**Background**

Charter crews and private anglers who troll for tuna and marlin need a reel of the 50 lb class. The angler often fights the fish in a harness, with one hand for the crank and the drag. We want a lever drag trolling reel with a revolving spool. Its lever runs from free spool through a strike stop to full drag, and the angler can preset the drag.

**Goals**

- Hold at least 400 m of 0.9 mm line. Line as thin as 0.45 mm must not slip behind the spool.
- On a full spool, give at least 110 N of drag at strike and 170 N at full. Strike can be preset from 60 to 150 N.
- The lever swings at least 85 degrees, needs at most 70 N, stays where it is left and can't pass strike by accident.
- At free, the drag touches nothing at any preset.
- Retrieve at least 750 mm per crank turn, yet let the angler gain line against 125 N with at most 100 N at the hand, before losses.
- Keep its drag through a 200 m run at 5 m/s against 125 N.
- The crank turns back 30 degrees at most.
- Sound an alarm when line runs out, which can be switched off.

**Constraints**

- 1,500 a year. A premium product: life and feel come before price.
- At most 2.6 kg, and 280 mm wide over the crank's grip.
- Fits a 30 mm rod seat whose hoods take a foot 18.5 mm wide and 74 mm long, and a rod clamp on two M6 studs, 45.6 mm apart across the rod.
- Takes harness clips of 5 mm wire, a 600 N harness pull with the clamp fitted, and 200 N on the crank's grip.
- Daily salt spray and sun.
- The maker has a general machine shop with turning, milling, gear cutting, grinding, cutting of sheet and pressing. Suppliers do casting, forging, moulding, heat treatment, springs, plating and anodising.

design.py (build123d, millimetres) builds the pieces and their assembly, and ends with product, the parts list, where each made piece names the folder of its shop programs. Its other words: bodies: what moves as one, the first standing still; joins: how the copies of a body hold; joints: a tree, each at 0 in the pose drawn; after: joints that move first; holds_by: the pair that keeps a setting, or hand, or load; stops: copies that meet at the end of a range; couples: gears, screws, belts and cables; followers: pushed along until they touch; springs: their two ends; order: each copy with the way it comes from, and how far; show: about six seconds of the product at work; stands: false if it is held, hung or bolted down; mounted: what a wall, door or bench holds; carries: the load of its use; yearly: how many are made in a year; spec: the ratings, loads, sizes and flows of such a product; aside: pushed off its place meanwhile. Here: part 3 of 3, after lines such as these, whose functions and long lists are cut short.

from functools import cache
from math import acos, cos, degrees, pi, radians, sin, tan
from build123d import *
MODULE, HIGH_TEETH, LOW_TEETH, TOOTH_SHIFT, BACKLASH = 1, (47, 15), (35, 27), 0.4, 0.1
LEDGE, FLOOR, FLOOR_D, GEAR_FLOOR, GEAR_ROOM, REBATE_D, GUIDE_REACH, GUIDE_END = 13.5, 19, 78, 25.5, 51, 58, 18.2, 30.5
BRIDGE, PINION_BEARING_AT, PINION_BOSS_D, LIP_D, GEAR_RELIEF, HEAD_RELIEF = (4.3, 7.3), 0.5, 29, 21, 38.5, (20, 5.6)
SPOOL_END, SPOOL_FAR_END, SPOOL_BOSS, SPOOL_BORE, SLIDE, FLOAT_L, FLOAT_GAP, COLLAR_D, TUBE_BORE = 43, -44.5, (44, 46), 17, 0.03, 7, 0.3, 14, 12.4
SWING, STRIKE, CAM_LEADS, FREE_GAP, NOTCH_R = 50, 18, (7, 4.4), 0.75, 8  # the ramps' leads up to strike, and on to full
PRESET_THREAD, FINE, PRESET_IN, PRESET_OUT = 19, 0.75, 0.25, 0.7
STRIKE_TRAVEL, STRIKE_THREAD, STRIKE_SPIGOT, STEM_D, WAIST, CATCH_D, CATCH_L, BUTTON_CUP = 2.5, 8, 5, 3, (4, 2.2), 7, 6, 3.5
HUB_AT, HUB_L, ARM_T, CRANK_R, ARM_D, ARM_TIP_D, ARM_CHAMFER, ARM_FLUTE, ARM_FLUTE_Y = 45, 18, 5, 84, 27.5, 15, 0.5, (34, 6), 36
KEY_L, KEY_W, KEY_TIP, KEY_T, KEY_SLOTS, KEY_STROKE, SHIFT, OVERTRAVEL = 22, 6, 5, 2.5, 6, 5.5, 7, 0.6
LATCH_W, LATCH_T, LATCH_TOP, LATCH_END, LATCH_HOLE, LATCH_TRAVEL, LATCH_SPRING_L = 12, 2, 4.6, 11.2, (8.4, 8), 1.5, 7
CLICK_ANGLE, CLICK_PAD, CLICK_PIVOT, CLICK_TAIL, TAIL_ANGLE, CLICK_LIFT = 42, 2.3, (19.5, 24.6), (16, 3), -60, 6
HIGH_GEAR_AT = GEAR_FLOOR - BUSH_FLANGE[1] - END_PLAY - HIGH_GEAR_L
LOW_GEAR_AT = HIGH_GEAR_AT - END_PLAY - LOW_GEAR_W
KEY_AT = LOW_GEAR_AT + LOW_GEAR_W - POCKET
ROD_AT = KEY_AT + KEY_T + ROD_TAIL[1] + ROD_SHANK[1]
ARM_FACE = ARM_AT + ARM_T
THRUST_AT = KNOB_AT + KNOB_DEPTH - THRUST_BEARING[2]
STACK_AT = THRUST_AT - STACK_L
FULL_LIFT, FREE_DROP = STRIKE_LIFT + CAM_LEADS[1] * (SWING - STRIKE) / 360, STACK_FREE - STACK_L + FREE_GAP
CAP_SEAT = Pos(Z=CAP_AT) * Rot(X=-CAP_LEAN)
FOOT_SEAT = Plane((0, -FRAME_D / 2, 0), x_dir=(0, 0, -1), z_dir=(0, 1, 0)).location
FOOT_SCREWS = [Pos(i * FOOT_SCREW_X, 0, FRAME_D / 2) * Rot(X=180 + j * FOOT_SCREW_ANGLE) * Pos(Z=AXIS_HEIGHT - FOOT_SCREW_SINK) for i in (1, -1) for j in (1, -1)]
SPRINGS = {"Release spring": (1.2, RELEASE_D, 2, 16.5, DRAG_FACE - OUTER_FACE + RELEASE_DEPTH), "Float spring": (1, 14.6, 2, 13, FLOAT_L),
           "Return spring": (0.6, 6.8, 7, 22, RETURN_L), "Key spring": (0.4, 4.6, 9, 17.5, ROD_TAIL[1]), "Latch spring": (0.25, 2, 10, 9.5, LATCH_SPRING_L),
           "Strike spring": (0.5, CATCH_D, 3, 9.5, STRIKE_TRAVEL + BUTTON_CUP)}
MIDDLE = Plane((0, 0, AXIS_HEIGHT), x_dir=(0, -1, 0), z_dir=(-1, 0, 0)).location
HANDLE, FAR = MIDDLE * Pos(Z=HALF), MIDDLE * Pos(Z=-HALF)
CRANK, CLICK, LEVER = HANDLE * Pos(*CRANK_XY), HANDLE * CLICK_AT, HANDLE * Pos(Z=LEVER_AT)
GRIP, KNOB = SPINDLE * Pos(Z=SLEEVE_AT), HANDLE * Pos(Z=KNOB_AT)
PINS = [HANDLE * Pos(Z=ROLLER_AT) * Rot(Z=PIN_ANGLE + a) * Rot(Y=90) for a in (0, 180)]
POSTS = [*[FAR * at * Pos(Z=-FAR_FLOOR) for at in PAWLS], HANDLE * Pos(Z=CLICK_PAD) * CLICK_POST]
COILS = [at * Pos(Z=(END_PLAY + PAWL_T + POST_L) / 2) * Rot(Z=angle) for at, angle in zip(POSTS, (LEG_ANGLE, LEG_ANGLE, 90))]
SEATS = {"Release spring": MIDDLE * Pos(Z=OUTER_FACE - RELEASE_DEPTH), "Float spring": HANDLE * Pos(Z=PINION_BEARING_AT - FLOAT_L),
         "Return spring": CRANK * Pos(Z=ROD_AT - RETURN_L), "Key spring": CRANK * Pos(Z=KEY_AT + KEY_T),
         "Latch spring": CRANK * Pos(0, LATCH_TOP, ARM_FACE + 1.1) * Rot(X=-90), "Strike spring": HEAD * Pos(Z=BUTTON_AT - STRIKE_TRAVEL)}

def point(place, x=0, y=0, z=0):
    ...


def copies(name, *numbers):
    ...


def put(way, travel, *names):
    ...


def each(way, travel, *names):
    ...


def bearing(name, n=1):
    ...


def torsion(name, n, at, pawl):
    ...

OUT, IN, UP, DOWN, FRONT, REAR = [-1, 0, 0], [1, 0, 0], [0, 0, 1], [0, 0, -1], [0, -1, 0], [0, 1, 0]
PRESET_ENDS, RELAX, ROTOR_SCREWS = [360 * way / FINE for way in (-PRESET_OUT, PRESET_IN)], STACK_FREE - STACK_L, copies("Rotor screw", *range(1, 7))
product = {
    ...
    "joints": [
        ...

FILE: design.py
        # The shaft slides in the thrust bearing only as the disc springs give, and takes the spool along once the inner disc stands clear
        {"name": "squeeze", "type": "slide", "on": "race", "moves": "shaft", "at": point(HANDLE, z=THRUST_AT), "axis": OUT, "range": [-RELAX, FULL_LIFT + PRESET_IN]},
        {"name": "float", "type": "slide", "on": "race", "moves": "float", "at": point(MIDDLE), "axis": OUT, "range": [-RELAX - FLOAT_GAP, FULL_LIFT + PRESET_IN]},
        {"name": "pinion race", "type": "hinge", "on": "frame", "moves": "pinion race", "at": point(HANDLE, z=PINION_BEARING_AT), "axis": IN},

        # The pawls let the outer plate, and with it shaft and crank, turn forward only
        {"name": "outer plate", "type": "hinge", "on": "frame", "moves": "outer plate", "at": point(FAR), "axis": IN},
        {"name": "spool", "type": "hinge", "on": "float", "moves": "spool", "at": point(MIDDLE), "axis": IN, "holds_by": ["Friction disc-1", "Drag rotor-1"]},
        *[{"name": f"pawl {n}", "type": "hinge", "on": "frame", "moves": f"pawl {n}", "at": point(at), "axis": IN, "range": [-1, 18]} for n, at in enumerate(POSTS[:2], 1)],
        {"name": "crank", "type": "hinge", "on": "frame", "moves": "crank", "at": point(CRANK, z=HUB_AT), "axis": IN},
        # The latch is pushed only to leave low gear, and drops in by itself
        {"name": "shift", "type": "slide", "on": "crank", "moves": "shift rod", "at": point(CRANK, z=ROD_AT), "axis": OUT, "range": [-OVERTRAVEL, SHIFT], "after": {"latch": LATCH_TRAVEL},
         "holds_by": ["Latch-1", "Shift rod-1"]},
        {"name": "key", "type": "turn-slide", "on": "frame", "moves": "key", "at": point(CRANK, z=KEY_AT), "axis": IN, "range": [-KEY_STROKE, 0]},
        {"name": "latch", "type": "slide", "on": "crank", "moves": "latch", "at": point(CRANK, z=ARM_FACE), "axis": UP, "range": [0, LATCH_TRAVEL]},
        {"name": "low gear", "type": "hinge", "on": "frame", "moves": "low gear", "at": point(CRANK, z=LOW_GEAR_AT), "axis": IN},
        {"name": "high gear", "type": "hinge", "on": "frame", "moves": "high gear", "at": point(CRANK, z=HIGH_GEAR_AT), "axis": IN},
        {"name": "grip", "type": "hinge", "on": "crank", "moves": "grip", "at": point(GRIP), "axis": IN, "holds_by": "hand"},
        {"name": "clicker", "type": "hinge", "on": "frame", "moves": "clicker", "at": point(CLICK, z=FLOOR), "axis": IN, "holds_by": ["Click seal-1", "Handle plate-1"]},
        {"name": "click pawl", "type": "hinge", "on": "frame", "moves": "click pawl", "at": point(POSTS[2]), "axis": OUT, "range": [-CLICK_LIFT, 2]}],
    "stops": [
        *[{"joint": "lever", "at": end, "between": ["Drag lever-1", "Quadrant-1"]} for end in (-SWING, SWING)],
        *[{"joint": "preset", "at": end, "between": [name, "Cam follower-1"]} for end, name in zip(PRESET_ENDS, ("Knob screw-1", "Preset knob-1"))],
        {"joint": "strike button", "at": 0, "between": ["Strike pin-1", "Strike collar-1"]}, {"joint": "strike button", "at": STRIKE_TRAVEL, "between": ["Strike button-1", "Strike collar-1"]},
        {"joint": "shift", "at": -OVERTRAVEL, "between": ["Shift rod-1", "Crank shaft-1"]}, {"joint": "shift", "at": SHIFT, "between": ["Shift rod-1", "Crank screw-1"]},
        {"joint": "latch", "at": 0, "between": ["Latch-1", "Shift rod-1"]}, {"joint": "latch", "at": LATCH_TRAVEL, "between": ["Latch-1", "Latch cover-1"]}],
    "couples": [
        {"follows": "key.turn", "drive": "crank", "ratio": 1, "between": ["Shift key-1", "Crank shaft-1"]},
        # A dog clutch: with the button out, the key drives the high gear instead and the low gear idles
        {"follows": "low gear", "drive": "key.turn", "ratio": 1, "between": ["Low gear-1", "Shift key-1"]},
        {"follows": "shaft", "drive": "low gear", "ratio": -LOW_TEETH[0] / LOW_TEETH[1], "between": ["Low pinion-1", "Low gear-1"]},
        {"follows": "high gear", "drive": "shaft", "ratio": -HIGH_TEETH[1] / HIGH_TEETH[0], "between": ["High gear-1", "Spool shaft-1"]},
        {"follows": "outer plate", "drive": "shaft", "ratio": 1, "between": ["Outer drag plate-1", "Drive pin-1"]}],
    "followers": [
        {"joint": "lift", "between": ["Cam roller-1", "Cam-1"], "toward": -1},
        {"joint": "thrust", "between": ["Thrust bearing outer-1", "Preset knob-1"], "toward": -1},
        {"joint": "key.slide", "between": ["Shift key-1", "Key clip-1"], "toward": 1},
        {"joint": "float", "between": ["Drag rotor-1", "Friction disc-2"], "toward": -1},
        {"joint": "squeeze", "between": ["Friction disc-1", "Drag rotor-1"], "toward": -1},
        *[{"joint": f"pawl {n}", "between": [f"Pawl-{n}", "Ratchet-1"], "toward": -1} for n in (1, 2)],
        {"joint": "click pawl", "between": ["Click pawl-1", "Click button-1", "Click wheel-1"], "toward": -1}],
    "springs": [
        *[{"copy": f"{name}-1", "from": [a, point(SEATS[name])], "to": [b, point(SEATS[name], z=SPRINGS[name][4])]} for name, a, b in (
            ("Release spring", "outer plate", "shaft"), ("Float spring", "float", "pinion race"), ("Return spring", "crank", "shift rod"), ("Key spring", "key", "shift rod"),
            ("Latch spring", "latch", "crank"), ("Strike spring", "lever", "strike button"))],
        {"copy": "Disc springs-1", "from": ["shaft", point(HANDLE, z=STACK_AT)], "to": ["race", point(HANDLE, z=THRUST_AT)]},
        *[torsion("Pawl spring", n, at, f"pawl {n}") for n, at in enumerate(COILS[:2], 1)], torsion("Click spring", 1, COILS[2], "click pawl")],
    "order": [
        {"put": ["Frame-1"]}, put(DOWN, 20, "Foot-1"),
        *[put(list(Plane(MIDDLE * FOOT_SEAT * at).z_dir), 20, f"Foot screw-{n}") for n, at in enumerate(FOOT_SCREWS, 1)],
        {"group": "crank shaft", "steps": [
            {"put": ["Crank shaft-1"]}, put(OUT, 65, "Low gear-1"), {"put": ["Shift key-1"], "path": [[-KEY_STROKE, 0, 0], [0, 0, 30]]},
            *each(OUT, 60, "Key spring-1", "Return spring-1", "Shift rod-1"),
            {"put": ["Key clip-1"], "path": [[-SHIFT, 0, 0], [0, 0, -25]], "aside": {"Shift rod-1": [-SHIFT, 0, 0], "Shift key-1": [-KEY_STROKE, 0, 0], "Key spring-1": [-KEY_STROKE, 0, 0]}},
            put(OUT, 65, "High gear-1")]},
        {"group": "follower", "steps": [{"put": ["Cam follower-1"]}, *[put(list(Plane(at).z_dir), 15, f"Cam {name}-{n}") for n, at in enumerate(PINS, 1) for name in ("pin", "roller")]]},
        {"group": "spool shaft", "steps": [{"put": ["Spool shaft-1"]}, put(IN, 130, "Low pinion-1"), put(DOWN, 20, "Pinion clip-1")]},
        {"group": "gear cover", "steps": [{"put": ["Gear cover-1"]}, put(IN, 10, *bearing("Pinion"))]},
        {"group": "click button", "steps": [{"put": ["Click button-1"]}, put(IN, 25, "Click seal-1")]},
        {"group": "handle side", "steps": [
            {"put": ["Handle plate-1"]}, *each(IN, 45, "Crank bush-1", "Cam washer-1"),
            put(OUT, 45, "@click button"), {"put": ["Click clip-1"], "path": [[0, -8, 0], [30, 0, 0]]},
            *each(IN, 80, "Cam-1", "@follower", "@crank shaft", "@spool shaft"), put(IN, 130, "@gear cover"), put(IN, 25, *copies("Cover screw", 1, 2, 3)),
            *each(IN, 15, "Click pawl-1", "Click spring-1", "Pawl post-3")]},
        put(OUT, 170, "@handle side"), put(UP, 20, "Harness lug-1"), put(OUT, 40, *copies("Plate screw", 1, 2, 3, 4)),
        {"group": "spool", "steps": [
            {"put": ["Spool-1"]}, put(OUT, 15, *bearing("Spool")), put(OUT, 10, "Click wheel-1"), put(OUT, 15, *copies("Wheel screw", 1, 2, 3)),
            put(IN, 85, "Bearing sleeve-1"), put(IN, 20, *bearing("Spool", 2))]},
        {"group": "inner plate", "steps": [{"put": ["Inner drag plate-1"]}, put(IN, 10, "Friction disc-1", *copies("Drive pin", 1, 2))]},
        {"group": "outer plate", "steps": [{"put": ["Outer drag plate-1"]}, put(OUT, 10, "Friction disc-2")]},
        *each(IN, 120, "Float spring-1", "@spool"), *each(IN, 35, "@inner plate", "Release spring-1", "Drag rotor-1", "@outer plate", "Drag cover-1"), put(IN, 25, *ROTOR_SCREWS),
        {"group": "far side", "steps": [
            {"put": ["Far plate-1"]}, put(OUT, 25, *bearing("Far")), put(OUT, 25, "Ratchet-1"), *[put(OUT, 25, *copies(name, 1, 2)) for name in ("Pawl", "Pawl spring", "Pawl post")]]},
        put(IN, 25, "@far side"), put(UP, 20, "Harness lug-2"), put(IN, 30, *copies("Plate screw", 5, 6, 7, 8, 9)),
        *each(OUT, 60, "Lever washer-1", "Quadrant spacer-1"), put(OUT, 60, "Drag lever-1", "Quadrant-1"), put(REAR, 50, "Set screw-1"),
        {"group": "strike button", "steps": [{"put": ["Strike collar-1"]}, put(IN, 20, "Strike pin-1"), *each(OUT, 15, "Strike spring-1", "Strike button-1")]},
        put(OUT, 60, *copies("Quadrant screw", 1, 2)), *each(OUT, 50, "Strike stop-1", "Stop screw-1", "@strike button"),
        put(OUT, 20, "Disc springs-1"), put(OUT, 20, *bearing("Thrust")),
        {"group": "knob", "steps": [{"put": ["Preset knob-1"]}, put(IN, 5, "Knob seal-1")]}, put(OUT, 30, "@knob"), put(REAR, 50, "Knob screw-1"),
        {"group": "hub", "steps": [{"put": ["Crank hub-1"]}, put(OUT, 10, *copies("Arm pin", 1, 2, 3, 4))]},
        *each(OUT, 30, "@hub", "Crank arm-1", "Crank screw-1"), {"put": ["Latch-1"], "path": [[0, 0, LATCH_TRAVEL], [-10, 0, 0]]},
        *each(OUT, 10, "Latch spring-1", "Latch cover-1"), put(OUT, 15, *copies("Latch screw", 1, 2)),
        put(OUT, 10, "Grip spindle-1"), put(IN, 10, "Spindle screw-1"),
        # Core and grip are moulded over the sleeve, not slid on
        {"group": "grip", "steps": [{"put": ["Grip sleeve-1"]}, *each(OUT, 50, "Grip core-1", "Grip-1")]},
        *each(OUT, 55, "@grip", "End washer-1", "End screw-1", "Grip cap-1"), put(list(Plane(GRIP * CAP_SEAT).z_dir), 15, *copies("Cap screw", 1, 2))],
    "show": [
        {"move": {"lever": -SWING, "clicker": 90}, "seconds": 0.7}, {"move": {"spool": 720}, "seconds": 1, "steady": True}, {"move": {"lever": STRIKE, "clicker": 0}, "seconds": 0.7},
        {"move": {"strike button": STRIKE_TRAVEL}, "seconds": 0.3}, {"move": {"lever": SWING}, "seconds": 0.5}, {"move": {"strike button": 0}, "seconds": 0.3},
        {"move": {"crank": 720, "grip": -720}, "seconds": 3, "steady": True}],
    "stands": False, "mounted": ["Foot-1"],
    "carries": [{"on": ["Spool-1"], "newtons": 200, "way": FRONT}, {"on": copies("Harness lug", 1, 2), "newtons": 600, "way": REAR}],
    "spec": {  # 125 N of drag at strike and 200 N at full, on a fill of 89 mm
        "size": [255, None, None], "grams": 2100, "mates": [["Foot-1", "M6"]],
        "work": [{"drive": "crank", "by": "arm", "out": "shaft", "travel": 465, "newtons": 8900}, {"drive": "lever", "by": "hand", "out": "lift", "travel": 2.3, "newtons": 880}],
        "loads": [{"joint": "shaft", "newton_metres": 8.9}, {"joint": "crank", "newtons": 200}]},
}
